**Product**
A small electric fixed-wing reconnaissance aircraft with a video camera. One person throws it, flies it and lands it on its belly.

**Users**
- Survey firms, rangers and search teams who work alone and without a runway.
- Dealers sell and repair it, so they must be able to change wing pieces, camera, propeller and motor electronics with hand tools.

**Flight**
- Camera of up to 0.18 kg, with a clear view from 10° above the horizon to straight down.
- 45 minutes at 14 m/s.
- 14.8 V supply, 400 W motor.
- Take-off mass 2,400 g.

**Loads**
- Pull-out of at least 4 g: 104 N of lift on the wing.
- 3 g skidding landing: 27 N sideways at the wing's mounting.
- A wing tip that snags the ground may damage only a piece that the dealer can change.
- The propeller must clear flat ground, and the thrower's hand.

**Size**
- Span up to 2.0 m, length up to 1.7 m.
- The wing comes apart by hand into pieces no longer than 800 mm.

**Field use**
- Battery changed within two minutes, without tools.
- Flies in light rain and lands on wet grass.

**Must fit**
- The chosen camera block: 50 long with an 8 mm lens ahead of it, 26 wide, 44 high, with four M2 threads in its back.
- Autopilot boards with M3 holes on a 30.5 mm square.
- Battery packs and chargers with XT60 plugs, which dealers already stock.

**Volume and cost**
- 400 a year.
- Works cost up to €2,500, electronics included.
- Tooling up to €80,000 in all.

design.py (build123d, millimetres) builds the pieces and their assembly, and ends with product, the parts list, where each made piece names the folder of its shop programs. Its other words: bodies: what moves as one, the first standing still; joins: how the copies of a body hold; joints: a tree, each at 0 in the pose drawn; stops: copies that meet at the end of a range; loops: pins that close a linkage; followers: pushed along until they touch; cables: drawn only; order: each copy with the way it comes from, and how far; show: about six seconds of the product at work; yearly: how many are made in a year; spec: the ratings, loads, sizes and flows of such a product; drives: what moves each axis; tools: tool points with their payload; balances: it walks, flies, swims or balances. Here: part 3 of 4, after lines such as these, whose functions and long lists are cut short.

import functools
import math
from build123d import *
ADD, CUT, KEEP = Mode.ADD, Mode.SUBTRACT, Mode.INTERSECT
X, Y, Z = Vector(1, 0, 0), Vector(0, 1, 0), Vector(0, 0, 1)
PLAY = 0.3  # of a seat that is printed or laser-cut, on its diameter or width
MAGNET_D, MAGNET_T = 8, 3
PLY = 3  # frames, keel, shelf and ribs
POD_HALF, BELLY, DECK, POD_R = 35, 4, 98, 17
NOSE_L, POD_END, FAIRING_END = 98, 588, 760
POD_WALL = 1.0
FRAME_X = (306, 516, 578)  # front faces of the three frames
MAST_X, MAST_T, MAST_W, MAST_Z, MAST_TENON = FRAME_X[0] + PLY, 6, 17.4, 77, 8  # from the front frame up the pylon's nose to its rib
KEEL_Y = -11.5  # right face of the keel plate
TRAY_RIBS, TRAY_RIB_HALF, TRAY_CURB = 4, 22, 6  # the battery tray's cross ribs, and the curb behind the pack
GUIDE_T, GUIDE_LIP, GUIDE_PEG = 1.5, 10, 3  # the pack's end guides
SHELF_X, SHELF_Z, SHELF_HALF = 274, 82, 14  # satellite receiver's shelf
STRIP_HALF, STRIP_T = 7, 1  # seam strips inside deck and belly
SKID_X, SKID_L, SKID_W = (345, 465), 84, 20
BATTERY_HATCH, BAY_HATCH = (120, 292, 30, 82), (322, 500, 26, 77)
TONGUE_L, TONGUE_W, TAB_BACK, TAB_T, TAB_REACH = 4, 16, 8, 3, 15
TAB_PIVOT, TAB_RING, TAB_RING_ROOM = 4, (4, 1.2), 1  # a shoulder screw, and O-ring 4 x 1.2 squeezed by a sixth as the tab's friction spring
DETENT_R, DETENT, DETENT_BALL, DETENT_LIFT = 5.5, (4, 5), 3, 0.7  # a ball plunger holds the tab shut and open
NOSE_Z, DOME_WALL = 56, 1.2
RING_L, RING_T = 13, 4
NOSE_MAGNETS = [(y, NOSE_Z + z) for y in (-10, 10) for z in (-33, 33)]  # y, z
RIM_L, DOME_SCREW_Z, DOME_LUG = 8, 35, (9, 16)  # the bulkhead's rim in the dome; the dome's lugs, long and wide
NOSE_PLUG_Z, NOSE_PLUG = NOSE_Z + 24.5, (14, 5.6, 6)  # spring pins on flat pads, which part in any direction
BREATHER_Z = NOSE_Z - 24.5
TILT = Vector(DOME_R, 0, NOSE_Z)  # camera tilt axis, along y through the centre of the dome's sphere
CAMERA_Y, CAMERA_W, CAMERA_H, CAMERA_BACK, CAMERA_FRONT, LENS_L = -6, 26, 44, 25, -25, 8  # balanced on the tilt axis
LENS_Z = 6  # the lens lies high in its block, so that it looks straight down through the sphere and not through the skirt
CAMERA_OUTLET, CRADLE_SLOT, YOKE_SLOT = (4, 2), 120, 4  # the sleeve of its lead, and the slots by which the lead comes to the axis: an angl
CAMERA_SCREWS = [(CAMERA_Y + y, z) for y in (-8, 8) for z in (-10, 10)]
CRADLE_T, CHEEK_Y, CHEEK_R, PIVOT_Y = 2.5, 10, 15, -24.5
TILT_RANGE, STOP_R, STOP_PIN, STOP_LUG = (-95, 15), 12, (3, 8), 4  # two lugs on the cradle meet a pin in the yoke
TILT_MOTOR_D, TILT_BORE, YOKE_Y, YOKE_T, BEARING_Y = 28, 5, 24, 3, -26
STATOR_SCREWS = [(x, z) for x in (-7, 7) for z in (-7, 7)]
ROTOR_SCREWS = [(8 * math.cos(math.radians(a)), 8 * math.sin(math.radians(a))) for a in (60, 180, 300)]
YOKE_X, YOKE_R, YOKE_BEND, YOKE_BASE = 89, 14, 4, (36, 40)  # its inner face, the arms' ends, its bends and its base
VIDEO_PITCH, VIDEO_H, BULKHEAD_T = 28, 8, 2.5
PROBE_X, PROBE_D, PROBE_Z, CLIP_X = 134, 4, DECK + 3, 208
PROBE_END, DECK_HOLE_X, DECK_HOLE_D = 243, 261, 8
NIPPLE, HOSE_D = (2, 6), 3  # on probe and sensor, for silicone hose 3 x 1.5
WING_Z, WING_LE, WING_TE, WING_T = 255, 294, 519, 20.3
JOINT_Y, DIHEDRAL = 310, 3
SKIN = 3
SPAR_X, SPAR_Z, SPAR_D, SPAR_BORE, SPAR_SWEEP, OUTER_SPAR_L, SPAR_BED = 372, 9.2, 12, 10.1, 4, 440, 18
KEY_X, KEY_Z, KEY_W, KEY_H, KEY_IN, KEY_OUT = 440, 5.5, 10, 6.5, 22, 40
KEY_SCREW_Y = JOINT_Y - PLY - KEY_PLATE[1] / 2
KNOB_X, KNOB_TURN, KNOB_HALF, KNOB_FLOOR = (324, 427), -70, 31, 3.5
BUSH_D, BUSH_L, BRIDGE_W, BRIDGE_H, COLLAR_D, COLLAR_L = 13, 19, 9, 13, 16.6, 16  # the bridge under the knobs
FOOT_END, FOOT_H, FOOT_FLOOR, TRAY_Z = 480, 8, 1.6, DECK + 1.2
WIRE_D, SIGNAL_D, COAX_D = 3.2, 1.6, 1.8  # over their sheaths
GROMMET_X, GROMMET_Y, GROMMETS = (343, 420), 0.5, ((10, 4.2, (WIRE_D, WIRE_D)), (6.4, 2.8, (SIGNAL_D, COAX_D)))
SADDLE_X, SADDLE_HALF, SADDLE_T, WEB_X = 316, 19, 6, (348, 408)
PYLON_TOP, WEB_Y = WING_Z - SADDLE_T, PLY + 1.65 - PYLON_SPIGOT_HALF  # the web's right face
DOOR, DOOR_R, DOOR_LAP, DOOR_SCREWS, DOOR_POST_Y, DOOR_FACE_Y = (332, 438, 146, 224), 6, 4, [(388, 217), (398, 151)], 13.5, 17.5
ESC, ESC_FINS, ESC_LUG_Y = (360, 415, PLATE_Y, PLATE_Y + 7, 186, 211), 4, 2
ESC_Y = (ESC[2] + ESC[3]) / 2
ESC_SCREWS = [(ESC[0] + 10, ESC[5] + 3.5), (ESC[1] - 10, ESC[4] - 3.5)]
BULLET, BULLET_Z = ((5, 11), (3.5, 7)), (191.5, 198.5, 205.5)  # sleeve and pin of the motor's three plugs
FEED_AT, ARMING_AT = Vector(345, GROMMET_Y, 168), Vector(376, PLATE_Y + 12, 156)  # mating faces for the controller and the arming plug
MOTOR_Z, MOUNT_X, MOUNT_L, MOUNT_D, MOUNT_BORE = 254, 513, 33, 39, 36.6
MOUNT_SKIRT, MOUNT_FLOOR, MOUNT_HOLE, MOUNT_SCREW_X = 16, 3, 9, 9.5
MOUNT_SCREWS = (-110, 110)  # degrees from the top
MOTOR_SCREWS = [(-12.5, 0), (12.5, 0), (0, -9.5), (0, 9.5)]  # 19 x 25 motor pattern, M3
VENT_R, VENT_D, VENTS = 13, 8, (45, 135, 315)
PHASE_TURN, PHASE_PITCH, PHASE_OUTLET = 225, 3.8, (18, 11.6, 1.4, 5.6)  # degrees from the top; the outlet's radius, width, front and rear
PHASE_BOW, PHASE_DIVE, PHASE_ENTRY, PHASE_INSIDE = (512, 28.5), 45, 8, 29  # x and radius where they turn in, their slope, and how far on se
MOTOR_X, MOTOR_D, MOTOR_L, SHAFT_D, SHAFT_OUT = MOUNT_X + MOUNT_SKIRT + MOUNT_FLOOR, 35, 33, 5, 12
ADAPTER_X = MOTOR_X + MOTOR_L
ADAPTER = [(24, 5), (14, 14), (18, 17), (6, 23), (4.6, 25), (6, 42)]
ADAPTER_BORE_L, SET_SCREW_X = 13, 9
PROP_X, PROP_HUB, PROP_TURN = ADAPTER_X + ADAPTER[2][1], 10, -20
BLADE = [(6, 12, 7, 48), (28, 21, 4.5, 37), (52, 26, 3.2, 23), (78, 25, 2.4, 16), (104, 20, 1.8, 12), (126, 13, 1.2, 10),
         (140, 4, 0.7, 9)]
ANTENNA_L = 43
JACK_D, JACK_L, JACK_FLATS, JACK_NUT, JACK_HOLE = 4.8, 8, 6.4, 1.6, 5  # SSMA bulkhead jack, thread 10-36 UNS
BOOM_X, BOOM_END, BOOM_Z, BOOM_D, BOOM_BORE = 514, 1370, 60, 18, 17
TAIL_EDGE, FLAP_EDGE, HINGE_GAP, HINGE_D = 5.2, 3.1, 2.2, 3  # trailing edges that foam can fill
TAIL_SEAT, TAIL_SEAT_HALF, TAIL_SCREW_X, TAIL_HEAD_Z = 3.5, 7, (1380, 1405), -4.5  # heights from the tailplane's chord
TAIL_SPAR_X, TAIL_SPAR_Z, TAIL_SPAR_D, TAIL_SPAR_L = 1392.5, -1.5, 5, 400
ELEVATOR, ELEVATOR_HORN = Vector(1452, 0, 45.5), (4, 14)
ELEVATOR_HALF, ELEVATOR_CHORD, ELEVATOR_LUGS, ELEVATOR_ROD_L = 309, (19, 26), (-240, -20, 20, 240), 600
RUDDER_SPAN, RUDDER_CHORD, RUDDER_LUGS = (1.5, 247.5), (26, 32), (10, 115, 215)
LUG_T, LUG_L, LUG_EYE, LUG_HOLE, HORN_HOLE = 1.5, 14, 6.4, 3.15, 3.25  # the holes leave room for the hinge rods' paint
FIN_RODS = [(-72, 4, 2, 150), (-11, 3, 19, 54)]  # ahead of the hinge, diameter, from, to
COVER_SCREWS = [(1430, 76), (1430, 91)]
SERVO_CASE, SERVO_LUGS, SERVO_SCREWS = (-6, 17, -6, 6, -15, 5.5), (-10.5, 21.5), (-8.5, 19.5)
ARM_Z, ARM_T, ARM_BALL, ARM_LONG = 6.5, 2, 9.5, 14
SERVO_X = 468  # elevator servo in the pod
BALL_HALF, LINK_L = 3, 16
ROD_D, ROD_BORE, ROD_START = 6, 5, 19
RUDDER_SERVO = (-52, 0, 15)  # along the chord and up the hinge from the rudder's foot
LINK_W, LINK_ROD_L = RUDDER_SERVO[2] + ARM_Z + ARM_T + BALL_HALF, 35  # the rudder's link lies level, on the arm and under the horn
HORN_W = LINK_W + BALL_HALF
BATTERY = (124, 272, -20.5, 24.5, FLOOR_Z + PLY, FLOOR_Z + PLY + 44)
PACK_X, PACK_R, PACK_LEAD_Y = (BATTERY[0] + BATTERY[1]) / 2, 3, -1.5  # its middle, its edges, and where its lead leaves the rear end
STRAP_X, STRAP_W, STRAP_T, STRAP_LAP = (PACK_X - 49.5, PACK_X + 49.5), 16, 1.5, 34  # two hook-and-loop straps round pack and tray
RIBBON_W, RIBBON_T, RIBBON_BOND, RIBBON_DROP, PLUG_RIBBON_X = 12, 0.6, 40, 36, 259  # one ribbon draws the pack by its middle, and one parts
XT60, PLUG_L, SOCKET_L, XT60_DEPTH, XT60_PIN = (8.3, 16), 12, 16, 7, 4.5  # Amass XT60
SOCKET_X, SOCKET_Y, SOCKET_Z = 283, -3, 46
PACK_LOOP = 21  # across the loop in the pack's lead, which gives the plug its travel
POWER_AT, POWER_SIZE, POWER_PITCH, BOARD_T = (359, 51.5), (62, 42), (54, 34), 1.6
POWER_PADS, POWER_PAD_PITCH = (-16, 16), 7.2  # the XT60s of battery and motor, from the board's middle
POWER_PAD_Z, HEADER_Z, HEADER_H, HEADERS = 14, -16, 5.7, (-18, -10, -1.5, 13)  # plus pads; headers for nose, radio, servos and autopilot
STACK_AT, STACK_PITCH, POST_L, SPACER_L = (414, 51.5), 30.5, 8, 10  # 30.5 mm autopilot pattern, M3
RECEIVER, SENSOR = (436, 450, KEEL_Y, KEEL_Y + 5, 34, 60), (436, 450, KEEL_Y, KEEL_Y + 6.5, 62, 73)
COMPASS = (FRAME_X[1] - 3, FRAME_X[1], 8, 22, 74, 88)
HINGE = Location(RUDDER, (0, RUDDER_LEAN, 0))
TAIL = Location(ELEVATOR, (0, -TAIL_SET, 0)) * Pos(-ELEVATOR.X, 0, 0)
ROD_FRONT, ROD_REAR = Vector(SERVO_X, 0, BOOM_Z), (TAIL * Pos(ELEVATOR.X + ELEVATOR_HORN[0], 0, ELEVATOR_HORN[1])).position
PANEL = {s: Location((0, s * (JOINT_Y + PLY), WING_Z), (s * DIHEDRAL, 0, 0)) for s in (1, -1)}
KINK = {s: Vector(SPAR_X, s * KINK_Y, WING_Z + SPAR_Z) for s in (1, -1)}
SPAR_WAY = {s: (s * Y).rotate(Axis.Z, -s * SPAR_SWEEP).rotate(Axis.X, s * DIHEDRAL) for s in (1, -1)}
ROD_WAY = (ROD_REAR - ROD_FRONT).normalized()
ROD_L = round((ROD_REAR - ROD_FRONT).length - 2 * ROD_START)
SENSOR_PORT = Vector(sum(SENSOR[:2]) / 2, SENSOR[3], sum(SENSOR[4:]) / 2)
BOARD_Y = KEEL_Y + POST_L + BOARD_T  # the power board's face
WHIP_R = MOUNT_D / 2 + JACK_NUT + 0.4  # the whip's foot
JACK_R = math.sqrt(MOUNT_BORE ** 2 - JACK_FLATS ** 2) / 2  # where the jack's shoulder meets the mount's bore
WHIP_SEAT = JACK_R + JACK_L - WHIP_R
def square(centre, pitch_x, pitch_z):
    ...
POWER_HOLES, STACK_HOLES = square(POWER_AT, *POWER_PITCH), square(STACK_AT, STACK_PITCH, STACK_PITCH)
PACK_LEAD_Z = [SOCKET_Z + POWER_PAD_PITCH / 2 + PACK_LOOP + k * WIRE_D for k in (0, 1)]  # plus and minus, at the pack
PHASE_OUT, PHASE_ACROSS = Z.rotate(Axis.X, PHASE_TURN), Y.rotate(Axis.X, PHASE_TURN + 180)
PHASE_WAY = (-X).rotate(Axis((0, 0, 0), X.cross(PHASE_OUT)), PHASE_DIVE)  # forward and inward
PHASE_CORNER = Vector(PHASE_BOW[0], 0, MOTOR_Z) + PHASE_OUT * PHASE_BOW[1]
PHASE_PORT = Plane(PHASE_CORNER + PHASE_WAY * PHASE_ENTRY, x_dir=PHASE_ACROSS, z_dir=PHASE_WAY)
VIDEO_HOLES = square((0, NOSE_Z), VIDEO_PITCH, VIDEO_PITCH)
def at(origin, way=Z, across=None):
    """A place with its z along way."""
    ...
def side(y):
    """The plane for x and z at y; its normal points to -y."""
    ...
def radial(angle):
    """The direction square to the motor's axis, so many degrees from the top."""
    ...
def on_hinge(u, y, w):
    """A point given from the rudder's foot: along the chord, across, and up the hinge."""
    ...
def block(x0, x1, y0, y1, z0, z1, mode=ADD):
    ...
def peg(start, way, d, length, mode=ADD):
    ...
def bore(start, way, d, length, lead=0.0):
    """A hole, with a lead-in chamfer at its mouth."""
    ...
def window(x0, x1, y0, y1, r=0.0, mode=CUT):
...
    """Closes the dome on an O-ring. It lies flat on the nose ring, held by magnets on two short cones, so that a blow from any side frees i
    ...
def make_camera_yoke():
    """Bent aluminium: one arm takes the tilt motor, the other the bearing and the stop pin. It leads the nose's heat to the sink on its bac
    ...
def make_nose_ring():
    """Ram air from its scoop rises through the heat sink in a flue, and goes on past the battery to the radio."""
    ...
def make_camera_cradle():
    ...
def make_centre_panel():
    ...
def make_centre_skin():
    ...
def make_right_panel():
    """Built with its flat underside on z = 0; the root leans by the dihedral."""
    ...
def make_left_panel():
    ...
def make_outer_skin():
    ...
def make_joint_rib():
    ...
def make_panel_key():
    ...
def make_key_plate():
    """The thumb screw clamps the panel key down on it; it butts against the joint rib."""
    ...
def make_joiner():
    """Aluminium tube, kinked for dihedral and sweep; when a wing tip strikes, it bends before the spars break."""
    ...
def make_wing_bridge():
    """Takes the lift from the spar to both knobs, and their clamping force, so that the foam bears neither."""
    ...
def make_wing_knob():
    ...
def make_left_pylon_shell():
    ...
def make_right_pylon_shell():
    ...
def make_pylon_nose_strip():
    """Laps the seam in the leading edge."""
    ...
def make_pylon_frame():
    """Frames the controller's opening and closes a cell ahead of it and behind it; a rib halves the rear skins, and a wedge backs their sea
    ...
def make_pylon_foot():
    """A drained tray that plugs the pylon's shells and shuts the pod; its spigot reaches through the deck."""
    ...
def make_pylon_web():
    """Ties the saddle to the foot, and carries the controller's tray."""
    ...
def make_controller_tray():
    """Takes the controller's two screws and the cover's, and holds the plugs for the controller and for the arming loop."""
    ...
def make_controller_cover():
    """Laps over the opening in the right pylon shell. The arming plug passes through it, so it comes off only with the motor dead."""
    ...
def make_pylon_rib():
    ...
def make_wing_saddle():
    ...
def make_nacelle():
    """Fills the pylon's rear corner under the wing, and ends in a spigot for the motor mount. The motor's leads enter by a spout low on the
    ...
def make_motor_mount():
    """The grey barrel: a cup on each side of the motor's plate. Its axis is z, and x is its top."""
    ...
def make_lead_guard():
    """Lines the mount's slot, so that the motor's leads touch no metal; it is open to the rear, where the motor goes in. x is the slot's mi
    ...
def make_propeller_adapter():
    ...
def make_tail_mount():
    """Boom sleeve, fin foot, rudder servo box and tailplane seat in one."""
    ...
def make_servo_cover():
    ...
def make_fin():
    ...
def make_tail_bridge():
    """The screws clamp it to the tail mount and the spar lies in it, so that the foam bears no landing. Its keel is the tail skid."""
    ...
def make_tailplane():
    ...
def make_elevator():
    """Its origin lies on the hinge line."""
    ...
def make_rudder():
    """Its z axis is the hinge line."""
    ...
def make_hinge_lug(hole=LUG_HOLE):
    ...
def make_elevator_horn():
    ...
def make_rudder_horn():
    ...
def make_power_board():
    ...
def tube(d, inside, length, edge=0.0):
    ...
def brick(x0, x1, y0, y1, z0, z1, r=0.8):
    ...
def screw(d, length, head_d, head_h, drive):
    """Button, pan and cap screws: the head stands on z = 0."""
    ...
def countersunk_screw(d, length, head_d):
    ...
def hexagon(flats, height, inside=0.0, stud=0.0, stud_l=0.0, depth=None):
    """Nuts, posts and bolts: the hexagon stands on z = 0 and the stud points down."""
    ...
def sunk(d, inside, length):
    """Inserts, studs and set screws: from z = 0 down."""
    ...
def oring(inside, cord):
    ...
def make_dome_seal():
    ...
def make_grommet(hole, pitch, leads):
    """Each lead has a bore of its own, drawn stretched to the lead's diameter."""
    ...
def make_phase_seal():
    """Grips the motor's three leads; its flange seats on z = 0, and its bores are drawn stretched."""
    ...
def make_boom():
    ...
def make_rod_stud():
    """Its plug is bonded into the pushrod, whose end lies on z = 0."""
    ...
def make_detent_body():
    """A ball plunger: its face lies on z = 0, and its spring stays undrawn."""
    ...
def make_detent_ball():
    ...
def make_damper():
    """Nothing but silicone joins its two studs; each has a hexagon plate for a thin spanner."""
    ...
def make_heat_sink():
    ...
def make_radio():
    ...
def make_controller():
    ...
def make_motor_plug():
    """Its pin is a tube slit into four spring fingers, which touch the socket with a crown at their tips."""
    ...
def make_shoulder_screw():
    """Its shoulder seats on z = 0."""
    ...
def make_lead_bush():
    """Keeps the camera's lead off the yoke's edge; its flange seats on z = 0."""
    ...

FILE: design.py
def make_nose_plug():
    """Ten spring pins, drawn pressed against the pads on z = 0."""
    wide, high, long = NOSE_PLUG
    with BuildPart() as contacts:
        block(-wide / 2, wide / 2, -high / 2, high / 2, 0.5, long)
        with GridLocations(2.54, 2.54, 5, 2):
            peg((0, 0, 0), Z, 0.9, 1)
    return contacts.part


def make_thumb_screw():
    with BuildPart() as part:
        add(tube(12, 0, 2.5, 0.3))
        peg((0, 0, 0), -Z, 3, 10)
    return part.part


def make_battery():
    return brick(*BATTERY, PACK_R)


def make_battery_strap():
    """Round the pack, the tray's curb and its floor; its ends lap behind the hatch."""
    y0, y1, floor, top = BATTERY[2:]
    curb, under, middle = y0 - PLAY - GUIDE_T, floor - GUIDE_T, (floor + top) / 2
    with BuildSketch() as bundle:
        Polygon((y1, under), (y1, top), (y0, top), (curb, floor + TRAY_CURB), (curb, under), align=None)
        fillet(bundle.vertices().group_by(Axis.Y)[-1], PACK_R)
    with BuildPart() as strap:
        with BuildSketch(Plane.YZ):
            add(bundle.sketch)
            offset(amount=STRAP_T)
            window(y1, y1 + 2 * STRAP_T, middle - STRAP_LAP / 2, middle + STRAP_LAP / 2, mode=ADD)
            add(bundle.sketch, mode=CUT)
        extrude(amount=STRAP_W / 2, both=True)
    return strap.part


def make_arming_plug():
    """It stands out of the pylon's right side, 200 mm ahead of the propeller: last in and first out."""
    shroud = socket(XT60, 24, XT60_DEPTH)
    with BuildPart() as arming:
        add(shroud)
        block(-XT60[0] / 2 - 1.5, XT60[0] / 2 + 1.5, -XT60[1] / 2, XT60[1] / 2, -26, -23)
    return arming.part


def on_board(connector, length):
    """An XT60 with its two pins for a board."""
    with BuildPart() as part:
        add(connector)
        for s in (-1, 1):
            peg((0, s * POWER_PAD_PITCH / 2, length), Z * length, XT60_PIN - 0.2, 3.5)
    return part.part


def make_blind_nut():
    # Its four prongs, which bite into the rib, are left out
    with BuildPart() as nut:
        revolve(turned([(6.5, 9)]), Axis.Z)
        peg((0, 0, 0), -Z, 15, 1.2)
        bore((0, 0, 9), -Z, 5, 11)
    return nut.part


def make_motor_stator():
    with BuildPart() as stator:
        revolve(turned([(MOTOR_D - 1, 7), (28, MOTOR_L - 6)]), Axis.Z)
        bore((0, 0, 0), Z, SHAFT_D + 0.05, MOTOR_L)
        for x, y in MOTOR_SCREWS:
            bore((x, y, 0), Z, 3, 6.5)
        # the leads leave the side of the base
        reach, wide, *ends = PHASE_OUTLET
        with Locations(Rot(0, 0, PHASE_TURN)):
            block(reach - 3, reach, -wide / 2, wide / 2, *ends)
            for k in (-1, 0, 1):
                bore((reach, k * PHASE_PITCH, sum(ends) / 2), -X, WIRE_D, 2)
        # three windows line up with the mount's vents and lead to the slots between the teeth
        for angle in VENTS:
            bore(X.rotate(Axis.Z, angle) * (VENT_R - 1), Z, VENT_D, 9)
        with PolarLocations(0, 12, 15):
            block(8, 15, -1, 1, 7, MOTOR_L, CUT)
    return stator.part


def make_motor_rotor():
    with BuildPart() as rotor:
        peg((0, 0, 7.5), Z, MOTOR_D, MOTOR_L - 7.5)
        chamfer(rotor.edges().sort_by(Axis.Z)[-1], 1.8)
        bore((0, 0, 0), Z, 28.6, MOTOR_L - 5.7)
        for angle in range(0, 360, 45):
            bore(X.rotate(Axis.Z, angle) * 12.5 + Z * (MOTOR_L - 7), Z, 5.6, 8)
        peg((0, 0, -2), Z, SHAFT_D, MOTOR_L + SHAFT_OUT + 2)
        peg((0, 0, -0.8), Z, 8, 0.7)  # circlip
        block(SHAFT_D / 2 - 0.5, SHAFT_D, -3, 3, MOTOR_L + 5, MOTOR_L + SHAFT_OUT, CUT)
    return rotor.part


def make_propeller():
    with BuildPart() as blade:
        loft([foil(Plane(at((r, 0, PROP_HUB / 2), X, (-Y).rotate(Axis.X, -angle))), -0.42 * chord, 0.58 * chord, thick, 0.4) for r, chord, thick,
              angle in BLADE])
    with BuildPart() as propeller:
        peg((0, 0, 0), Z, 20, PROP_HUB)
        with PolarLocations(0, 2):
            add(blade.part)
        bore((0, 0, 0), Z, 6.1, PROP_HUB)
    return propeller.part


def make_antenna():
    with BuildPart() as antenna:
        revolve(turned([(JACK_FLATS, 6), (4.4, 9), (3, ANTENNA_L)]), Axis.Z)
        fillet(antenna.edges().sort_by(Axis.Z)[-1], 1.2)
        bore((0, 0, 0), Z, JACK_D, WHIP_SEAT)
    return antenna.part


def make_servo_case():
    with BuildPart() as case:
        block(*SERVO_CASE)
        fillet(case.edges().filter_by(Axis.Z), 1)
        block(*SERVO_LUGS, -5.8, 5.8, 0, 1.5)
        peg((0, 0, 0), Z, 11, ARM_Z - 0.2)
        bore((0, 0, 1), Z, 4.85, 10)
        for x in SERVO_SCREWS:
            bore((x, 0, 0), Z, 2.3, 1.5)
    return case.part


def make_servo_arm():
    with BuildPart() as arm:
        with BuildSketch(Plane.XY.offset(ARM_Z)):
            SlotCenterPoint((0, -ARM_LONG / 2), (0, 0), 5)
            Circle(3.8)
            holes([(0, -ARM_BALL), (0, -ARM_LONG)], 2)
        extrude(amount=ARM_T)
        peg((0, 0, 1.05), Z, 4.8, ARM_Z - 1)
    return arm.part


def make_link_eye():
    """M2 ball link: the ball's axis is z and the shank runs along x."""
    with BuildPart() as eye:
        Cylinder(3.75, 3)
        peg((3.2, 0, 0), X, 4.4, LINK_L - 3.2)
        Sphere(2.43, mode=CUT)
        bore((LINK_L, 0, 0), -X, 2, 10)
    return eye.part


def make_link_ball():
    with BuildPart() as ball:
        Sphere(2.4)
        Cylinder(1.7, 2 * BALL_HALF)
        Cylinder(1.03, 2 * BALL_HALF, mode=CUT)
    return ball.part


def make_camera():
    with BuildPart() as camera:
        block(CAMERA_FRONT, CAMERA_BACK, CAMERA_Y - CAMERA_W / 2, CAMERA_Y + CAMERA_W / 2, -CAMERA_H / 2, CAMERA_H / 2)
        fillet(camera.edges().filter_by(Axis.X), 2)
        peg((CAMERA_FRONT, CAMERA_Y, LENS_Z), -X, 24, LENS_L)
        bore((CAMERA_FRONT - LENS_L, CAMERA_Y, LENS_Z), X, 19, 1.5)
        peg((0, CAMERA_Y + CAMERA_W / 2, 0), Y, *CAMERA_OUTLET)
        for y, z in CAMERA_SCREWS:
            bore((CAMERA_BACK, y, z), -X, 2, 5)
    return camera.part


def make_tilt_stator():
    with BuildPart() as stator:
        peg((0, YOKE_Y, 0), -Y, TILT_MOTOR_D, 7)
        bore((0, YOKE_Y - 1, 0), -Y, 8.05, 7)
        bore((0, YOKE_Y, 0), -Y, TILT_BORE, 1)
        for x, z in STATOR_SCREWS:
            bore((x, YOKE_Y, z), -Y, 2, 4.5)
    return stator.part


def make_tilt_rotor():
    with BuildPart() as rotor:
        peg((0, CHEEK_Y, 0), Y, TILT_MOTOR_D, 6.8)
        peg((0, CHEEK_Y, 0), Y, 8, YOKE_Y - CHEEK_Y - 1.05)
        bore((0, CHEEK_Y, 0), Y, TILT_BORE, YOKE_Y)
        for x, z in ROTOR_SCREWS:
            bore((x, CHEEK_Y, z), Y, 3, 4.5)
    return rotor.part


def module(size, pitch, hole, height):
    """A bought circuit board with four holes, and the room that its parts take."""
    with BuildPart() as board:
        with BuildSketch():
            RectangleRounded(size, size, 2)
            holes(square((0, 0), pitch, pitch), hole)
        extrude(amount=BOARD_T)
        block(-pitch / 2 + 4, pitch / 2 - 4, -size / 2 + 0.5, size / 2 - 0.5, BOARD_T, height)
        block(-size / 2 + 0.5, size / 2 - 0.5, -pitch / 2 + 4.5, pitch / 2 - 4.5, BOARD_T, height - 2)
    return board.part


def socket(size, length, depth):
    """A keyed socket: its mouth lies at z = 0 and looks up."""
    with BuildPart() as part:
        block(-size[0] / 2, size[0] / 2, -size[1] / 2, size[1] / 2, -length, 0)
        extrude(plug_nose(size, 1), -depth, mode=CUT)
    return part.part


def plug(size, length, depth):
    with BuildPart() as part:
        block(-size[0] / 2, size[0] / 2, -size[1] / 2, size[1] / 2, 0, length)
        extrude(plug_nose(size, 0.98), 0.2 - depth)
    return part.part


def plug_nose(size, wall):
    with BuildSketch() as outline:
        Rectangle(size[0] - 2 * wall, size[1] - 2 * wall)
        chamfer(outline.vertices().group_by(Axis.Y)[-1], 1.8)
    return outline.sketch


def make_pull_ribbon():
    """Bonded across the middle of the pack's top; its free end hangs down behind the hatch."""
    y0, y1, floor, top = BATTERY[2:]
    with BuildPart() as ribbon:
        with BuildSketch(Plane.YZ.offset(PACK_X)):
            window(y0 - RIBBON_T, y1 + RIBBON_T, floor, top + RIBBON_T, PACK_R + RIBBON_T, ADD)
            window(y0, y1, floor, top, PACK_R)
            window(y1 - RIBBON_BOND, POD_HALF, top - RIBBON_DROP, DECK, mode=KEEP)
        extrude(amount=RIBBON_W / 2, both=True)
    return ribbon.part

def make_plug_ribbon():
    """Fixed to the plug's side; its free end lies folded along the pack, under the hatch."""
    x, y = SOCKET_X + XT60[0] / 2, BATTERY[3]
    with BuildPart() as ribbon:
        with BuildSketch(Plane.XY.offset(SOCKET_Z)):
            window(PLUG_RIBBON_X - 10, x + RIBBON_T, SOCKET_Y - 10, y + RIBBON_T, 2 + RIBBON_T, ADD)
            window(PLUG_RIBBON_X - 20, x, SOCKET_Y - 20, y, 2)
            window(PLUG_RIBBON_X, FRAME_X[0], SOCKET_Y + 2, POD_HALF, mode=KEEP)
        extrude(amount=RIBBON_W / 2, both=True)
    return ribbon.part


def make_probe():
    with BuildPart() as probe:
        peg((PROBE_X, 0, PROBE_Z), X, PROBE_D, PROBE_END - PROBE_X)
        chamfer(probe.faces().sort_by(Axis.X)[0].edges(), 1)
        peg((PROBE_END, 0, PROBE_Z), X, *NIPPLE)
        bore((PROBE_X, 0, PROBE_Z), X, 1.2, 200)
    return probe.part


def make_airspeed_sensor():
    with BuildPart() as sensor:
        add(brick(*SENSOR))
        peg(SENSOR_PORT, Y, *NIPPLE)
        bore(SENSOR_PORT, Y, 1.2, NIPPLE[1])
    return sensor.part


# ======================================================================== assembly
def motor_place(x, turn=0):
    return at((x, 0, MOTOR_Z), X, radial(turn))


def on_mount(angle, r):
    return at(Vector(MOUNT_X + MOUNT_SCREW_X, 0, MOTOR_Z) + radial(angle) * r, radial(angle))


def on_keel(spot, y, way=Y):
    return at((spot[0], KEEL_Y + y, spot[1]), way, X)


def board_pair(which, height):
    """The middle of the battery's (0) or the motor's (1) XT60, at a height above the power board."""
    return Vector(POWER_AT[0] + POWER_PADS[which], BOARD_Y + height, POWER_AT[1] + POWER_PAD_Z - POWER_PAD_PITCH / 2)


if __name__ == "__main__":
    here, wing, tilt, elevator = Location(), Pos(0, 0, WING_Z), Pos(TILT), TAIL * Pos(ELEVATOR.X, 0, 0)
    hatches, sides = (BATTERY_HATCH, BAY_HATCH), (1, -1)
    rib_faces = (JOINT_Y, PLY - JOINT_Y, JOINT_Y + PLY, -JOINT_Y)
    servos = (on_keel((SERVO_X, BOOM_Z - ARM_BALL), 0), HINGE * Pos(RUDDER_SERVO))
    rod_ends = ((ROD_FRONT, ROD_WAY), (ROD_REAR, -ROD_WAY))
    link_ends = [HINGE * at((u, -ARM_LONG, LINK_W), Z, way) for u, way in ((RUDDER_SERVO[0], X), (0, -X))]
    balls = [*(at(end, Y, way) for end, way in rod_ends), *link_ends]
    key_spots = [wing * Pos(KEY_X, s * KEY_SCREW_Y, 0) for s in sides]
    knobs = [Location((x, 0, WING_Z + BUSH_L), KNOB_TURN) for x in KNOB_X]
    # the mating faces of the XT60 pairs
    at_pack, at_feed, at_arming = at((SOCKET_X, SOCKET_Y, SOCKET_Z), Y, X), at(FEED_AT, -Z, -Y), at(ARMING_AT, -Y, Z)
    at_input, at_output = at(board_pair(0, SOCKET_L), Y, X), at(board_pair(1, PLUG_L), -Y, -X)
    nose_plug = at((NOSE_L, 0, NOSE_PLUG_Z), -X, Y)

    m3x6, m3x8, m2x6 = screw(3, 6, 5.7, 1.65, 2), screw(3, 8, 5.7, 1.65, 2), screw(2, 6, 4, 1.6, 1.3)
    m3x12, tapping, long_tapping = screw(3, 12, 5.7, 1.65, 2), screw(2.2, 6.5, 4.2, 1.8, 1.3), screw(2.2, 9.5, 4.2, 1.8, 1.3)
    insert, blind_nut, magnet, rotor_screw = sunk(4, 3, 4), make_blind_nut(), tube(MAGNET_D, 0, MAGNET_T, 0.2), countersunk_screw(3, 6, 6.7)
    post, spacer, knob_bolt = hexagon(5.5, POST_L, 3), hexagon(5.5, SPACER_L, 3), hexagon(8, 3.5, 0, 5, 35)
    rib, joiner, knob = make_joint_rib(), make_joiner(), make_wing_knob()
    centre_skin, outer_skin, dome_lug, damper = make_centre_skin(), make_outer_skin(), make_dome_lug(), make_damper()
    outer_spar, panel_key, key_plate, thumb_screw = tube(SPAR_D, SPAR_BORE, OUTER_SPAR_L), make_panel_key(), make_key_plate(), make_thumb_screw()
    lug, tab, pad, detent_body, detent_ball = make_hinge_lug(), make_hatch_tab(), make_skid_pad(), make_detent_body(), make_detent_ball()
    servo_case, servo_arm, eye, ball, stud = make_servo_case(), make_servo_arm(), make_link_eye(), make_link_ball(), make_rod_stud()
    tab_ring, shoulder_screw, motor_plug, m3_nut = oring(*TAB_RING), make_shoulder_screw(), make_motor_plug(), hexagon(5.5, 2.4, 3)
    power_socket, power_plug, strap = socket(XT60, SOCKET_L, XT60_DEPTH), plug(XT60, PLUG_L, XT60_DEPTH), make_battery_strap()
    arm_screw, horn_screw = screw(2, 8, 3.8, 2, 1.5), screw(2, 10, 3.8, 2, 1.5)
    m2x8, m2_nut, lock_nut = screw(2, 8, 4, 1.6, 1.3), hexagon(4, 1.6, 2), hexagon(4, 1, 2)

    assembly = Compound(children=[
        here * make_left_shell(),  # Left shell-1
        here * make_right_shell(),  # Right shell-1
        here * make_rear_fairing(),  # Rear fairing-1
        here * make_nose_ring(),  # Nose ring-1
        at((FRAME_X[0], 0, 0), X, Y) * make_front_frame(),  # Front frame-1
        at((MAST_X, 0, 0), X, Y) * make_mast(),  # Mast-1
        at((FRAME_X[1], 0, 0), X, Y) * make_middle_frame(),  # Middle frame-1
        at((FRAME_X[2], 0, 0), X, Y) * make_rear_frame(),  # Rear frame-1
        side(KEEL_Y).location * make_keel(),  # Keel-1
        here * make_battery_tray(),  # Battery tray-1
        here * make_front_guide(),  # Front guide-1
        here * make_rear_guide(),  # Rear guide-1
        Pos(0, 0, SHELF_Z) * make_shelf(),  # Shelf-1
        Pos(0, 0, DECK - POD_WALL - roof(STRIP_HALF) - STRIP_T) * make_deck_strip(),  # Deck strip-1
        Pos(0, 0, BELLY + POD_WALL + roof(STRIP_HALF)) * make_belly_strip(),  # Belly strip-1
        *[Pos(x, 0, 0) * pad for x in SKID_X],  # Skid pad
        here * make_battery_rim(),  # Battery hatch rim-1
        here * make_bay_rim(),  # Bay hatch rim-1
        here * make_battery_hatch(),  # Battery hatch-1
        here * make_bay_hatch(),  # Bay hatch-1
        *[at(tab_place(h), Y) * insert for h in hatches],  # Tab insert
        *[at(tab_place(h) + Z * DETENT_R, Y) * detent_body for h in hatches],  # Detent body
        *[at(tab_place(h) + Z * DETENT_R, Y) * detent_ball for h in hatches],  # Detent ball
        *[at(tab_place(h), Y, -X) * tab for h in hatches],  # Hatch tab
        *[at(tab_place(h) + Y * (TAB_T + TAB_RING_ROOM / 2), Y) * tab_ring for h in hatches],  # Tab O-ring
        *[at(tab_place(h), Y) * shoulder_screw for h in hatches],  # Tab screw
        here * make_probe_housing(),  # Probe housing-1
        Pos(CLIP_X, 0, DECK) * make_probe_clip(),  # Probe clip-1
        here * make_probe(),  # Airspeed probe-1
        here * make_airspeed_sensor(),  # Airspeed sensor-1
        # electrics
        here * make_battery(),  # Battery-1
        at_pack * power_plug,  # Battery plug-1
        here * make_pull_ribbon(),  # Pull ribbon-1
        here * make_plug_ribbon(),  # Plug ribbon-1
        *[Pos(x, 0, 0) * strap for x in STRAP_X],  # Battery strap
        *[place * power_socket for place in (at_pack, at_output, at_feed)],  # Power socket
        *[place * power_plug for place in (at_input, at_arming, at_feed)],  # Power plug
        at_input * on_board(power_socket, -SOCKET_L),  # Board socket-1
        at_output * on_board(power_plug, PLUG_L),  # Board plug-1
        at_arming * make_arming_plug(),  # Arming plug-1
        *[on_keel(spot, 0) * post for spot in POWER_HOLES],  # Board post
        *[on_keel(spot, 0) * damper for spot in STACK_HOLES],  # Damper
        *[on_keel(spot, -PLY, -Y) * m3_nut for spot in STACK_HOLES],  # Damper nut
        *[on_keel(spot, -PLY, -Y) * m3x6 for spot in POWER_HOLES],  # Post screw
        on_keel(POWER_AT, POST_L) * make_power_board(),  # Power board-1
        *[on_keel(spot, POST_L + BOARD_T) * m3x6 for spot in POWER_HOLES],  # Board screw
        on_keel(STACK_AT, POST_L) * module(37, STACK_PITCH, 3.2, 7),  # Autopilot-1
        *[on_keel(spot, POST_L + BOARD_T) * spacer for spot in STACK_HOLES],  # Stack spacer
        on_keel(STACK_AT, POST_L + BOARD_T + SPACER_L) * make_radio(),  # Radio-1
        *[on_keel(spot, POST_L + 2 * BOARD_T + SPACER_L) * m3x6 for spot in STACK_HOLES],  # Radio screw
        here * brick(*RECEIVER),  # Control receiver-1
        here * brick(*COMPASS),  # Compass-1
        here * brick(SHELF_X + 3, SHELF_X + 28, -12.5, 12.5, SHELF_Z + PLY, SHELF_Z + PLY + 9),  # Satellite receiver-1
        # nose module
        here * make_nose_dome(),  # Nose dome-1
        *[place * dome_lug for place in (here, Pos(0, 0, 2 * NOSE_Z) * Rot(180, 0, 0))],  # Dome lug
        here * make_dome_seal(),  # Dome seal-1
        *[at((NOSE_L - RIM_L + BULKHEAD_T, 0, NOSE_Z + s * DOME_SCREW_Z), X) * long_tapping for s in sides],  # Dome screw
        here * make_nose_bulkhead(),  # Nose bulkhead-1
        here * make_camera_yoke(),  # Camera yoke-1
        tilt * at(Y * (YOKE_Y + YOKE_T), Y) * make_lead_bush(),  # Lead bush-1
        at((YOKE_X + YOKE_T, 0, NOSE_Z), X, Z) * make_heat_sink(),  # Heat sink-1
        tilt * at((STOP_R, BEARING_Y - 4, 0), Y) * tube(STOP_PIN[0], 0, STOP_PIN[1], 0.3),  # Stop pin-1
        at((NOSE_L - BULKHEAD_T, 0, BREATHER_Z), -X) * tube(7, 0, 0.4),  # Breather-1
        *[at((NOSE_L, y, z), way) * magnet for way in (-X, X) for y, z in NOSE_MAGNETS],  # Nose magnet
        nose_plug * brick(-NOSE_PLUG[0] / 2, NOSE_PLUG[0] / 2, -NOSE_PLUG[1] / 2, NOSE_PLUG[1] / 2, -NOSE_PLUG[2], 0, 0.2),  # Nose socket-1
        nose_plug * make_nose_plug(),  # Nose plug-1
        at((YOKE_X, 0, NOSE_Z), -X, Y) * module(34, VIDEO_PITCH, 2.4, VIDEO_H),  # Video board-1
        *[at((YOKE_X - BOARD_T, y, z), -X) * long_tapping for y, z in VIDEO_HOLES],  # Video screw
        tilt * make_tilt_stator(),  # Tilt stator-1
        tilt * make_tilt_rotor(),  # Tilt rotor-1
        tilt * make_camera_cradle(),  # Camera cradle-1
        tilt * make_camera(),  # Camera-1
        *[tilt * at((x, YOKE_Y + YOKE_T, z), Y) * m2x6 for x, z in STATOR_SCREWS],  # Stator screw
        *[tilt * at((x, CAMERA_Y + CAMERA_W / 2 + 0.1, z), -Y) * rotor_screw for x, z in ROTOR_SCREWS],  # Rotor screw
        *[tilt * at((CAMERA_BACK + CRADLE_T, y, z), X) * m2x6 for y, z in CAMERA_SCREWS],  # Camera screw
        tilt * at(Y * PIVOT_Y, -Y) * insert,  # Pivot insert-1
        tilt * at(Y * PIVOT_Y, -Y) * tube(5, 3.1, PIVOT_Y - BEARING_Y),  # Pivot spacer-1
        tilt * at(Y * BEARING_Y, -Y) * tube(10, 5.8, 4),  # Bearing outer ring-1
        tilt * at(Y * BEARING_Y, -Y) * tube(5.2, 3, 4),  # Bearing inner ring-1
        tilt * at(Y * (BEARING_Y - 4), -Y) * screw(3, 10, 5.7, 1.65, 2),  # Pivot screw-1
        # pylon and propeller drive
        here * make_left_pylon_shell(),  # Left pylon shell-1
        here * make_right_pylon_shell(),  # Right pylon shell-1
        here * make_pylon_foot(),  # Pylon foot-1
        here * make_pylon_frame(),  # Pylon frame-1
        here * make_pylon_nose_strip(),  # Pylon nose strip-1
        Pos(GROMMET_X[0], GROMMET_Y, TRAY_Z - 2 * FOOT_FLOOR) * make_grommet(*GROMMETS[0]),  # Power grommet-1
        Pos(GROMMET_X[1], GROMMET_Y, TRAY_Z - 2 * FOOT_FLOOR) * make_grommet(*GROMMETS[1]),  # Grommet-1
        side(WEB_Y).location * make_pylon_web(),  # Pylon web-1
        Pos(0, 0, PYLON_TOP - SADDLE_T) * make_pylon_rib(),  # Pylon rib-1
        Pos(0, 0, PYLON_TOP) * make_wing_saddle(),  # Wing saddle-1
        *[Pos(x, 0, PYLON_TOP - SADDLE_T) * blind_nut for x in KNOB_X],  # Blind nut
        here * make_nacelle(),  # Nacelle-1
        here * make_controller_tray(),  # Controller tray-1
        here * make_controller(),  # Motor controller-1
        *[at((x, ESC[3], z), Y) * tapping for x, z in ESC_SCREWS],  # Controller screw
        *[at((ESC[1], ESC_Y, z), X) * motor_plug for z in BULLET_Z],  # Motor plug
        here * make_controller_cover(),  # Controller cover-1
        *[at((x, DOOR_FACE_Y, z), Y) * long_tapping for x, z in DOOR_SCREWS],  # Pylon screw
        *[on_mount(angle, MOUNT_BORE / 2 - 0.3) * insert for angle in MOUNT_SCREWS],  # Mount insert
        at((MOUNT_X + MOUNT_SCREW_X, 0, MOTOR_Z + JACK_R), -Z, X) * hexagon(JACK_FLATS, JACK_L, 0, JACK_D, JACK_L),  # Antenna jack-1
        on_mount(0, MOUNT_D / 2) * hexagon(JACK_FLATS, JACK_NUT, JACK_D),  # Jack nut-1
        motor_place(MOUNT_X) * make_motor_mount(),  # Motor mount-1
        motor_place(MOUNT_X, PHASE_TURN) * make_lead_guard(),  # Lead guard-1
        PHASE_PORT.location * make_phase_seal(),  # Phase seal-1
        *[on_mount(angle, MOUNT_D / 2) * m3x6 for angle in MOUNT_SCREWS],  # Mount screw
        on_mount(0, WHIP_R) * make_antenna(),  # Antenna-1
        motor_place(MOTOR_X) * make_motor_stator(),  # Motor stator-1
        motor_place(MOTOR_X, 180) * make_motor_rotor(),  # Motor rotor-1
        *[motor_place(MOUNT_X) * at((x, y, MOUNT_SKIRT), -Z) * m3x8 for x, y in MOTOR_SCREWS],  # Motor screw
        motor_place(ADAPTER_X, 180) * make_propeller_adapter(),  # Propeller adapter-1
        motor_place(ADAPTER_X, 180) * at((SHAFT_D / 2 + 4.5, 0, SET_SCREW_X), X) * sunk(3, 0, 5),  # Set screw-1
        motor_place(PROP_X, PROP_TURN) * make_propeller(),  # Propeller-1
        motor_place(PROP_X + PROP_HUB) * tube(12, 6.4, 1.6),  # Propeller washer-1
        motor_place(PROP_X + PROP_HUB + 1.6) * hexagon(10, 7, 6),  # Propeller nut-1
        # wing: the right side comes first in each pair
        wing * make_centre_panel(),  # Centre panel-1
        *[place * centre_skin for place in (wing, wing * Location((0, 0, SKIN), (180, 0, 0)))],  # Centre skin
        wing * at((SPAR_X, PLY - JOINT_Y, SPAR_Z), Y) * tube(SPAR_D, SPAR_BORE, 2 * (JOINT_Y - PLY)),  # Centre spar-1
        wing * make_wing_bridge(),  # Wing bridge-1
        *[wing * side(y).location * rib for y in rib_faces],  # Joint rib
        *[place * key_plate for place in key_spots],  # Key plate
        PANEL[1] * make_right_panel(),  # Right panel-1
        PANEL[-1] * make_left_panel(),  # Left panel-1
        *[place * outer_skin for place in (PANEL[1], PANEL[-1] * Location((0, 0, SKIN), (180, 0, 0)))],  # Outer skin
        *[at(KINK[s] + SPAR_WAY[s] * 4, SPAR_WAY[s]) * outer_spar for s in sides],  # Outer spar
        *[at(KINK[s], (s * Y).cross(SPAR_WAY[s]), s * Y) * joiner for s in sides],  # Joiner
        *[place * panel_key for place in (wing, wing * Location((2 * KEY_X, 0, 0), 180))],  # Panel key
        *[place * at(Z * KEY_Z, -Z) * insert for place in key_spots],  # Key insert
        *[place * at((0, 0, 0), -Z) * thumb_screw for place in key_spots],  # Thumb screw
        *[place * knob for place in knobs],  # Wing knob
        *[place * Pos(0, 0, KNOB_FLOOR) * knob_bolt for place in knobs],  # Knob bolt
        # boom and tail: the elevator's comes first in each pair
        at((BOOM_X, 0, BOOM_Z), X, Y) * make_boom(),  # Boom-1
        here * make_tail_mount(),  # Tail mount-1
        *[TAIL * at((x, 0, TAIL_SEAT), -Z) * insert for x in TAIL_SCREW_X],  # Tail insert
        TAIL * make_tailplane(),  # Tailplane-1
        TAIL * at((TAIL_SPAR_X, -TAIL_SPAR_L / 2, TAIL_SPAR_Z), Y) * tube(TAIL_SPAR_D, TAIL_SPAR_D - 1, TAIL_SPAR_L),  # Tailplane spar-1
        TAIL * make_tail_bridge(),  # Tail bridge-1
        *[TAIL * at((x, 0, TAIL_HEAD_Z), -Z) * m3x12 for x in TAIL_SCREW_X],  # Tail screw
        elevator * make_elevator(),  # Elevator-1
        elevator * at(-Y * ELEVATOR_ROD_L / 2, Y) * tube(HINGE_D, 2, ELEVATOR_ROD_L),  # Elevator hinge rod-1
        elevator * side(-BALL_HALF).location * make_elevator_horn(),  # Elevator horn-1
        *[elevator * side(y + LUG_T / 2).location * lug for y in ELEVATOR_LUGS],  # Elevator lug
        here * make_fin(),  # Fin-1
        HINGE * Pos(FIN_RODS[0][0], 0, FIN_RODS[0][2]) * tube(FIN_RODS[0][1], 2.5, FIN_RODS[0][3] - FIN_RODS[0][2]),  # Fin spar-1
        HINGE * Pos(FIN_RODS[1][0], 0, FIN_RODS[1][2]) * tube(FIN_RODS[1][1], 0, FIN_RODS[1][3] - FIN_RODS[1][2]),  # Fin pin-1
        HINGE * make_rudder(),  # Rudder-1
        HINGE * Pos(0, 0, RUDDER_SPAN[0]) * tube(HINGE_D, 2, 240),  # Rudder hinge rod-1
        HINGE * Pos(0, 0, HORN_W) * make_rudder_horn(),  # Rudder horn-1
        *[HINGE * Pos(0, 0, w - LUG_T / 2) * lug for w in RUDDER_LUGS],  # Rudder lug
        *[place * servo_case for place in servos],  # Servo case
        *[place * servo_arm for place in servos],  # Servo arm
        *[servos[0] * Pos(x, 0, 1.5) * m2x8 for x in SERVO_SCREWS],  # Servo screw
        *[servos[0] * at((x, 0, -PLY), -Z, Y) * m2_nut for x in SERVO_SCREWS],  # Servo nut
        here * make_servo_cover(),  # Servo cover-1
        *[at((x, 5.5, z), Y) * long_tapping for x, z in COVER_SCREWS],  # Cover screw
        at(ROD_FRONT + ROD_WAY * ROD_START, ROD_WAY) * tube(ROD_D, ROD_BORE, ROD_L),  # Pushrod-1
        *[at(ROD_FRONT + ROD_WAY * along, way) * stud for along, way in ((ROD_START, -ROD_WAY), (ROD_START + ROD_L, ROD_WAY))],  # Rod stud
        *[place * at(X * LINK_L, X) * lock_nut for place in balls],  # Lock nut
        *[place * eye for place in balls],  # Link eye
        *[place * ball for place in balls],  # Link ball
        *[place * Pos(0, 0, BALL_HALF) * arm_screw for place in balls[::2]],  # Arm screw
        *[place * horn_screw for place in (balls[1] * Pos(0, 0, BALL_HALF), balls[3] * Pos(0, 0, BALL_HALF + LUG_T))],  # Horn screw
        *[place * m2_nut for place in (balls[1] * at(-Z * (BALL_HALF + LUG_T), -Z), balls[3] * at(-Z * BALL_HALF, -Z))],  # Horn nut
        HINGE * at(((RUDDER_SERVO[0] + LINK_ROD_L) / 2, -ARM_LONG, LINK_W), X) * sunk(2, 0, LINK_ROD_L),  # Rudder link-1
    ])


# ======================================================================== product
GREY, DYED, BLUE, BLACK = "#aab6bd paint", "#aab6bd plastic", "#1469b8 plastic", "black plastic"


def made(name, material, finish, folder=None, **more):
    return {name: {"folder": folder or name.lower().replace(" ", "_"), "material": material, "finish": finish, **more}}


def unit(name, sold_as, finish, grams, material="PA6", **more):
    return {name: {"bought": sold_as, "finish": finish, "grams": grams, "material": material, **more}}


def standard(size, *names, **more):
    return {name: {"bought": size, **more} for name in names}


def carbon(name, size, grams, finish="black plastic"):
    """Stock that the supplier cuts to length, and paints where it shows."""
    return {name: {"bought": f"carbon fibre {size}", "finish": finish, "grams": grams, "material": "carbon fibre"}}


def thread(d, start, end, male=False):
    return {"male": male, "d": d, "pitch": {2: 0.4, 3: 0.5, JACK_D: 0.7, 5: 0.8, 6: 1}[d], "from": list(start), "to": list(end)}


def copies(name, *numbers):
    """Name-1 to Name-n, or the numbers given."""
    return [f"{name}-{k}" for k in (range(1, numbers[0] + 1) if len(numbers) == 1 else numbers)]


def joined(how, host, *guests):
    return [[guest, host, how] for guest in guests]


def put(names, way=None, travel=40, **more):
    return {"put": [names] if isinstance(names, str) else names, **({"from": list(way), "travel": travel} if way else {}), **more}


def hinge(name, on, moves, point, axis, **more):
    return {"name": name, "type": "hinge", "on": on, "moves": moves, "at": list(point), "axis": list(axis), **more}


def lead(d, colour, *corners, last="frame"):
    """A cable along straight runs, bent at each corner to a little over three diameters."""
    corners = [Vector(c) for c in corners]
    ways = [(b - a).normalized() for a, b in zip(corners, corners[1:])]
    through = [["frame", corners[0], ways[0]]]
    for corner, into, out in zip(corners[1:], ways, ways[1:]):
        reach = 3.2 * d * math.tan(math.radians(into.get_angle(out) / 2))
        through += [["frame", corner - into * reach, into], ["frame", corner + out * reach, out]]
    through.append([last, corners[-1], ways[-1]])
    return {"d": d, "finish": f"{colour} rubber", "through": [[body, list(point), list(way)] for body, point, way in through]}


def ribbon(colours, across, *corners):
    """Thin cores side by side."""
    d = 1.1
    return [lead(d, colour, *(Vector(c) + across * d * (k - (len(colours) - 1) / 2) for c in corners)) for k, colour in enumerate(colours)]


def pack_wire(k, pole, colour):
    """From the back of the pack's plug, in a loop, to the pack's rear end; the second lies round the first."""
    back, low, high = SOCKET_Y + PLUG_L, SOCKET_Z + pole * POWER_PAD_PITCH / 2, PACK_LEAD_Z[k]
    bow, inner = back + PACK_LOOP / 2 + k * WIRE_D, PACK_LEAD_Y + k * WIRE_D
    return lead(WIRE_D, colour, (SOCKET_X, back, low), (SOCKET_X, bow, low), (SOCKET_X, bow, high), (SOCKET_X, inner, high), (BATTERY[1], inner, high))


def battery_wire(pole, colour):
    """From the side of the battery's socket, through the front frame, to the plug on the power board; pole is 1 for plus and -1 for minus."""
    up, y, end = Z * pole * POWER_PAD_PITCH / 2, SOCKET_Y - SOCKET_L + 2.5, board_pair(0, SOCKET_L + 7)
    corners = ((SOCKET_X + XT60[0] / 2, y, SOCKET_Z), (297, y, SOCKET_Z), (318, end.Y, end.Z), end - X * XT60[0] / 2)
    return lead(WIRE_D, colour, *(Vector(corner) + up for corner in corners))


def motor_wire(pole, colour, *corners):
    """From the power board up through the pylon's foot, lying close against its fellow all the way."""
    start, z = board_pair(1, PLUG_L + 11) + Vector(pole * 1.6, 0, XT60[1] / 2), 82 + pole * 1.7
    return lead(WIRE_D, colour, start, (start.X, start.Y, z), *through_grommet(0, pole, z, 130), *corners)


def pole_of(centre, pole, z):
    """A point over or under one pole of an XT60 in the pylon."""
    return centre.X + pole * POWER_PAD_PITCH / 2, GROMMET_Y, z


def from_header(which, reach):
    x, z = POWER_AT[0] + HEADERS[which], POWER_AT[1] + HEADER_Z
    return (x, BOARD_Y + HEADER_H, z), (x, reach, z)


def through_grommet(which, s, *heights):
    """Points in line with the front (s = -1) or the rear bore of a seal in the pylon's foot."""
    return [(GROMMET_X[which] + s * GROMMETS[which][1] / 2, GROMMET_Y, z) for z in heights]

def phase_wire(k, colour):
    """From its plug on the controller, up into the nacelle, out through the seal, and through the mount's slot to the stator."""
    z, up, aside = BULLET_Z[k], 470 - 4 * k, PHASE_ACROSS * (k - 1) * PHASE_PITCH
    base, inside = Vector(MOTOR_X + sum(PHASE_OUTLET[2:]) / 2, 0, MOTOR_Z), PHASE_CORNER + PHASE_WAY * PHASE_INSIDE + aside
    return lead(WIRE_D, colour, (ESC[1] + BULLET[0][1], ESC_Y, z), (up, ESC_Y, z), (up, ESC_Y, 241 + 4 * k), inside, PHASE_CORNER + aside,
                *(base + PHASE_OUT * r + aside for r in (PHASE_BOW[1], PHASE_OUTLET[0])))


def nose_lead(k, colour, *corners):
    """From the nose socket, along the left of the battery, and under its wires through the front frame."""
    x, z = NOSE_L + RING_L + 5 + 1.2 * k, 41 + 1.2 * k
    return lead(2, colour, (NOSE_L + NOSE_PLUG[2], 2 * k, NOSE_PLUG_Z), (x, 2 * k, NOSE_PLUG_Z), (x, -25, 73 + 1.2 * k), (150, -27, z),
                (302, -27, z), (302, 8, z), (320, 10, z), *corners)


def hatch_step(name, hatch):
    turn = {"at": [hatch[0], POD_HALF, 0], "axis": [0, 0, 1], "angle": 12}
    return put(name, turn=turn, path=[[8, 1.7, 0], [0, 40, 0]])


def outer_panel_steps(panel, k, s):
    down, inboard = -Z.rotate(Axis.X, s * DIHEDRAL), -s * Y
    return [put(panel), put(f"Outer spar-{k}", down), put(f"Outer skin-{k}", down), put(f"Joint rib-{k + 2}", inboard), put(f"Joiner-{k}", -SPAR_WAY[s], 110),
            {"group": f"key {k}", "steps": [put(f"Panel key-{k}"), put(f"Key insert-{k}", -Z)]}, put(f"@key {k}", inboard, 60)]


def rim_steps(rim, k):
    return [put(rim), put(f"Tab insert-{k}", Y), put([f"Detent body-{k}", f"Detent ball-{k}"], Y)]


def ball_link(k):
    return [f"Link eye-{k}", f"Link ball-{k}"]


UP, AFT, TAIL_DOWN, TAIL_AFT = HINGE.z_axis.direction, HINGE.x_axis.direction, -TAIL.z_axis.direction, TAIL.x_axis.direction
MOTOR = "brushless outrunner motor 35 x 33, 700 rpm/V, 14.8 V, 400 W, two shielded ball bearings, leads at the side of its base"
TILT_MOTOR = "brushless hollow-shaft gimbal motor 2208 with magnetic encoder, 9 V 3 W"
SERVO = "digital servo 12 mm, metal gears 300:1, ball-raced output, potentiometer, 5 V, 0.35 N m and 0.9 A stalled"
BALL_LINK, PLUNGER = "ball link M2", "smooth ball plunger 4 x 5, stainless, 3 to 7 N"
PACK = "hard-case lithium polymer battery pack 4S 14.8 V 6 Ah 15 C with XT60 lead, 50 A fuse, protection board and thermistor"
BULKHEAD_MAGNETS, RING_MAGNETS = copies("Nose magnet", 4), copies("Nose magnet", 5, 6, 7, 8)
# The edges of autopilot and radio, where their sockets lie, and the rudder lead's height in the boom
FORE, REAR, LOW, HIGH, PILOT_Y, RADIO_Y = STACK_AT[0] - 18, STACK_AT[0] + 18, STACK_AT[1] - 18, STACK_AT[1] + 18, 0.3, 14
HATCHES = ((1, "battery", BATTERY_HATCH), (2, "bay", BAY_HATCH))
SERVO_CORES = ("black", "red", "orange")
LEAD_Z, RUDDER_LEAD = BOOM_Z + 6, on_hinge(RUDDER_SERVO[0] + 11, 1.5, 0)

product = {
    "name": "Hand-launched camera aircraft",
    "yearly": 400,
    "pieces": {
        **made("Left shell", "PC", GREY), **made("Right shell", "PC", GREY), **made("Rear fairing", "ASA", DYED),
        **made("Nose ring", "PA12", "grey plastic"), **made("Front frame", "plywood", "plywood"), **made("Middle frame", "plywood", "plywood"),
        **made("Rear frame", "plywood", "plywood"), **made("Keel", "plywood", "plywood"), **made("Battery tray", "PA12", "grey plastic"),
        **made("Front guide", "PA12", "grey plastic"), **made("Rear guide", "PA12", "grey plastic"),
        **made("Shelf", "plywood", "plywood"), **made("Deck strip", "PC", "clear"), **made("Belly strip", "PC", "clear"),
        **made("Skid pad", "foam", "dark grey plastic"), **made("Battery hatch rim", "PA12", "grey plastic"), **made("Bay hatch rim", "PA12", "grey plastic"),
        **made("Battery hatch", "PA12", GREY), **made("Bay hatch", "PA12", GREY), **made("Hatch tab", "PA12", BLACK),
        **made("Probe housing", "PA12", BLACK), **made("Probe clip", "PA12", "light grey plastic"),
        **made("Mast", "plywood", "plywood"), **made("Power board", "FR4", "green plastic"),
        **made("Nose dome", "PC", "#26282b plastic"), **made("Nose bulkhead", "PA12", BLACK), **made("Camera yoke", "aluminium 5052-H32", "aluminium"),
        **made("Camera cradle", "PA12", BLACK), **made("Dome lug", "PA12", BLACK),
        **made("Left pylon shell", "PC", GREY), **made("Right pylon shell", "PC", GREY), **made("Pylon foot", "PA12", "grey plastic"),
        **made("Pylon web", "plywood", "plywood"), **made("Pylon rib", "plywood", "plywood"), **made("Wing saddle", "plywood", GREY),
        **made("Pylon frame", "PA12", "grey plastic"), **made("Pylon nose strip", "PA12", "grey plastic"), **made("Lead guard", "PA12", BLACK),
        **made("Controller tray", "PA12", "grey plastic"), **made("Controller cover", "PA12", GREY),
        **made("Nacelle", "PA12", GREY), **made("Motor mount", "aluminium 6061-T6", GREY),
        **made("Propeller adapter", "aluminium 7075-T6", "black anodised aluminium", threads=[
            thread(6, (0, 0, ADAPTER[-2][1]), (0, 0, ADAPTER[-1][1]), True), thread(3, (ADAPTER[1][0] / 2, 0, SET_SCREW_X), (SHAFT_D / 2, 0, SET_SCREW_X))]),
        **made("Centre panel", "foam", DYED), **made("Right panel", "foam", DYED), **made("Left panel", "foam", DYED),
        **made("Centre skin", "foam", DYED), **made("Outer skin", "foam", DYED), **made("Joint rib", "plywood", GREY),
        **made("Joiner", "aluminium 6061-T6", "aluminium"), **made("Wing bridge", "PA12", "grey plastic"), **made("Wing knob", "PA12", BLACK),
        **made("Panel key", "PA12", "grey plastic"), **made("Key plate", "PA12", "grey plastic"),
        **made("Tail mount", "PA12", GREY), **made("Servo cover", "PA12", GREY), **made("Tail bridge", "PA12", "grey plastic"),
        **made("Tailplane", "foam", DYED), **made("Elevator", "foam", BLUE), **made("Fin", "foam", DYED), **made("Rudder", "foam", BLUE),
        **made("Elevator lug", "phenolic laminate", GREY, "hinge_lug"), **made("Rudder lug", "phenolic laminate", GREY, "hinge_lug"),
        **made("Elevator horn", "phenolic laminate", GREY), **made("Rudder horn", "phenolic laminate", GREY),
        **carbon("Boom", "roll-wrapped tube 18 x 17, ends notched", 36, GREY), **carbon("Centre spar", "roll-wrapped tube 12 x 10.1", 31),
        **carbon("Outer spar", "roll-wrapped tube 12 x 10.1, 440 long", 22),
        **carbon("Tailplane spar", "tube 5 x 4, 400 long", 4.4), **carbon("Fin spar", "tube 4 x 2.5", 1.8),
        **carbon("Fin pin", "rod 3, 35 long", 0.4),
        **carbon("Elevator hinge rod", "tube 3 x 2, 600 long", 3.6, GREY), **carbon("Rudder hinge rod", "tube 3 x 2, 240 long", 1.5, GREY),
        **carbon("Pushrod", "tube 6 x 5", 12.7),
        **unit("Motor stator", MOTOR, "black paint", 62, "steel DC01", threads=[thread(3, (x, y, 0), (x, y, 6.5)) for x, y in MOTOR_SCREWS]),
        **unit("Motor rotor", MOTOR, "#e0b020 paint", 46, "steel DC01"),
        **unit("Propeller", "pusher propeller 11 x 5.5, two blades", "#26313b plastic", 20, "PA6-GF30"),
        **unit("Motor controller", "brushless speed controller 40 A, 14.8 V, sensorless, with brake, potted in a finned case", "aluminium", 40, "aluminium 6061-T6"),
        **unit("Motor plug", "slit bullet plug 3.5 mm, 40 A, sleeved", BLACK, 1, "brass C360"),
        **unit("Servo case", SERVO, BLACK, 15), **unit("Servo arm", SERVO, "black paint", 1, "aluminium 6061-T6",
            threads=[thread(2, (0, -r, ARM_Z), (0, -r, ARM_Z + ARM_T)) for r in (ARM_BALL, ARM_LONG)]),
        **unit("Link eye", BALL_LINK, BLACK, 0.4, threads=[thread(2, (LINK_L, 0, 0), (LINK_L - 10, 0, 0))]),
        **unit("Link ball", BALL_LINK, "brass", 0.4, "brass C360"),
        **unit("Rod stud", "pushrod end with M2 stud, for a bore of 5", "aluminium", 0.7, "aluminium 7075-T6",
               threads=[thread(2, (0, 0, 1), (0, 0, ROD_START - LINK_L + 8), True)]),
        **unit("Detent body", PLUNGER, "stainless steel", 0.3, "stainless steel 303"), **unit("Detent ball", PLUNGER, "stainless steel", 0.1, "stainless steel 420"),
        **unit("Thumb screw", "knurled thumb screw DIN 653 M3 x 10 with a nylon locking patch", "black anodised aluminium", 1, "aluminium 6061-T6",
               threads=[thread(3, (0, 0, 0), (0, 0, -10), True)]),
        **unit("Tilt stator", TILT_MOTOR, "black paint", 22, "aluminium 6061-T6",
               threads=[thread(2, (x, YOKE_Y, z), (x, YOKE_Y - 4.5, z)) for x, z in STATOR_SCREWS]),
        **unit("Tilt rotor", TILT_MOTOR, "dark grey paint", 18, "aluminium 6061-T6",
               threads=[thread(3, (x, CHEEK_Y, z), (x, CHEEK_Y + 4.5, z)) for x, z in ROTOR_SCREWS]),
        **unit("Camera", "zoom video camera block with a micro-coax lead, 9 V 3 W", "black paint", 75, "aluminium 6061-T6",
               threads=[thread(2, (CAMERA_BACK, y, z), (CAMERA_BACK - 5, y, z)) for y, z in CAMERA_SCREWS]),
        **unit("Video board", "video encoder module with gimbal motor driver, on a heat spreader, 9 V 2 W", "green plastic", 24, "FR4"),
        **unit("Heat sink", "finned heat sink 21 x 34 x 16", "black anodised aluminium", 13, "aluminium 6063-T6"),
        **unit("Breather", "vent membrane 7 mm on a self-adhesive polyester ring", "white plastic", 0.1, "PET"),
        **unit("Autopilot", "autopilot module with gyros, accelerometers and barometer, conformally coated, 5 V 1 W", "blue plastic", 17, "FR4"),
        **unit("Radio", "video and data radio module in a finned case, 9 V 4 W", "aluminium", 39, "aluminium 6061-T6"),
        **unit("Compass", "compass module, 5 V 0.01 W", BLACK, 1.5, "FR4"),
        **unit("Control receiver", "control receiver module, 5 V 0.3 W", BLACK, 5),
        **unit("Satellite receiver", "satellite receiver module with patch antenna, 5 V 0.3 W", "#c9a37a plastic", 14),
        **unit("Airspeed sensor", "differential pressure sensor module, 5 V 0.02 W", BLACK, 3),
        **unit("Airspeed probe", "pitot tube 4 mm", "dark grey paint", 4, "aluminium 6061-T6"),
        **unit("Antenna", "whip antenna with SSMA plug", "dark grey plastic", 3, threads=[thread(JACK_D, (0, 0, 0), (0, 0, WHIP_SEAT))]),
        **unit("Antenna jack", "SSMA bulkhead jack, 50 ohm, crimped on the coax", "brass", 2.5, "brass C360", threads=[thread(JACK_D, (0, 0, 0), (0, 0, -JACK_L), True)]),
        **unit("Jack nut", "panel nut 10-36 UNS", "brass", 0.3, "brass C360", threads=[thread(JACK_D, (0, 0, 0), (0, 0, JACK_NUT))]),
        **unit("Battery", PACK, "dark blue plastic", 620),
        **unit("Pull ribbon", "polyester ribbon 12 mm", "red fabric", 0.5, "fabric", flexible=True),
        **unit("Plug ribbon", "polyester ribbon 12 mm, short", "red fabric", 0.3, "fabric", flexible=True),
        **unit("Battery strap", "hook-and-loop strap 16 x 220", "black fabric", 2.5, "fabric", flexible=True),
        **unit("Power socket", "XT60 socket 60 A", "yellow plastic", 4), **unit("Battery plug", "XT60 plug 60 A", "yellow plastic", 4),
        **unit("Power plug", "XT60 plug 60 A", "yellow plastic", 4),
        **unit("Board socket", "XT60 socket 60 A with board pins", "yellow plastic", 4), **unit("Board plug", "XT60 plug 60 A with board pins", "yellow plastic", 4),
        **unit("Arming plug", "XT60 loop plug 60 A with grip, motor power switch", "red plastic", 6),
        **unit("Nose socket", "10-pad target for spring pins, 2 A, sealed", BLACK, 1), **unit("Nose plug", "10-way spring-pin plug 2 A, sealed", BLACK, 1),
        **unit("Board post", "hexagon post M3 x 8", "aluminium", 0.4, "aluminium 6061-T6", threads=[thread(3, (0, 0, 0), (0, 0, POST_L))]),
        **unit("Damper", "silicone vibration bobbin 8 long with two M3 x 6 studs", "blue rubber", 1.5, "silicone",
               threads=[thread(3, (0, 0, 0), (0, 0, -6), True), thread(3, (0, 0, POST_L), (0, 0, POST_L + 6), True)]),
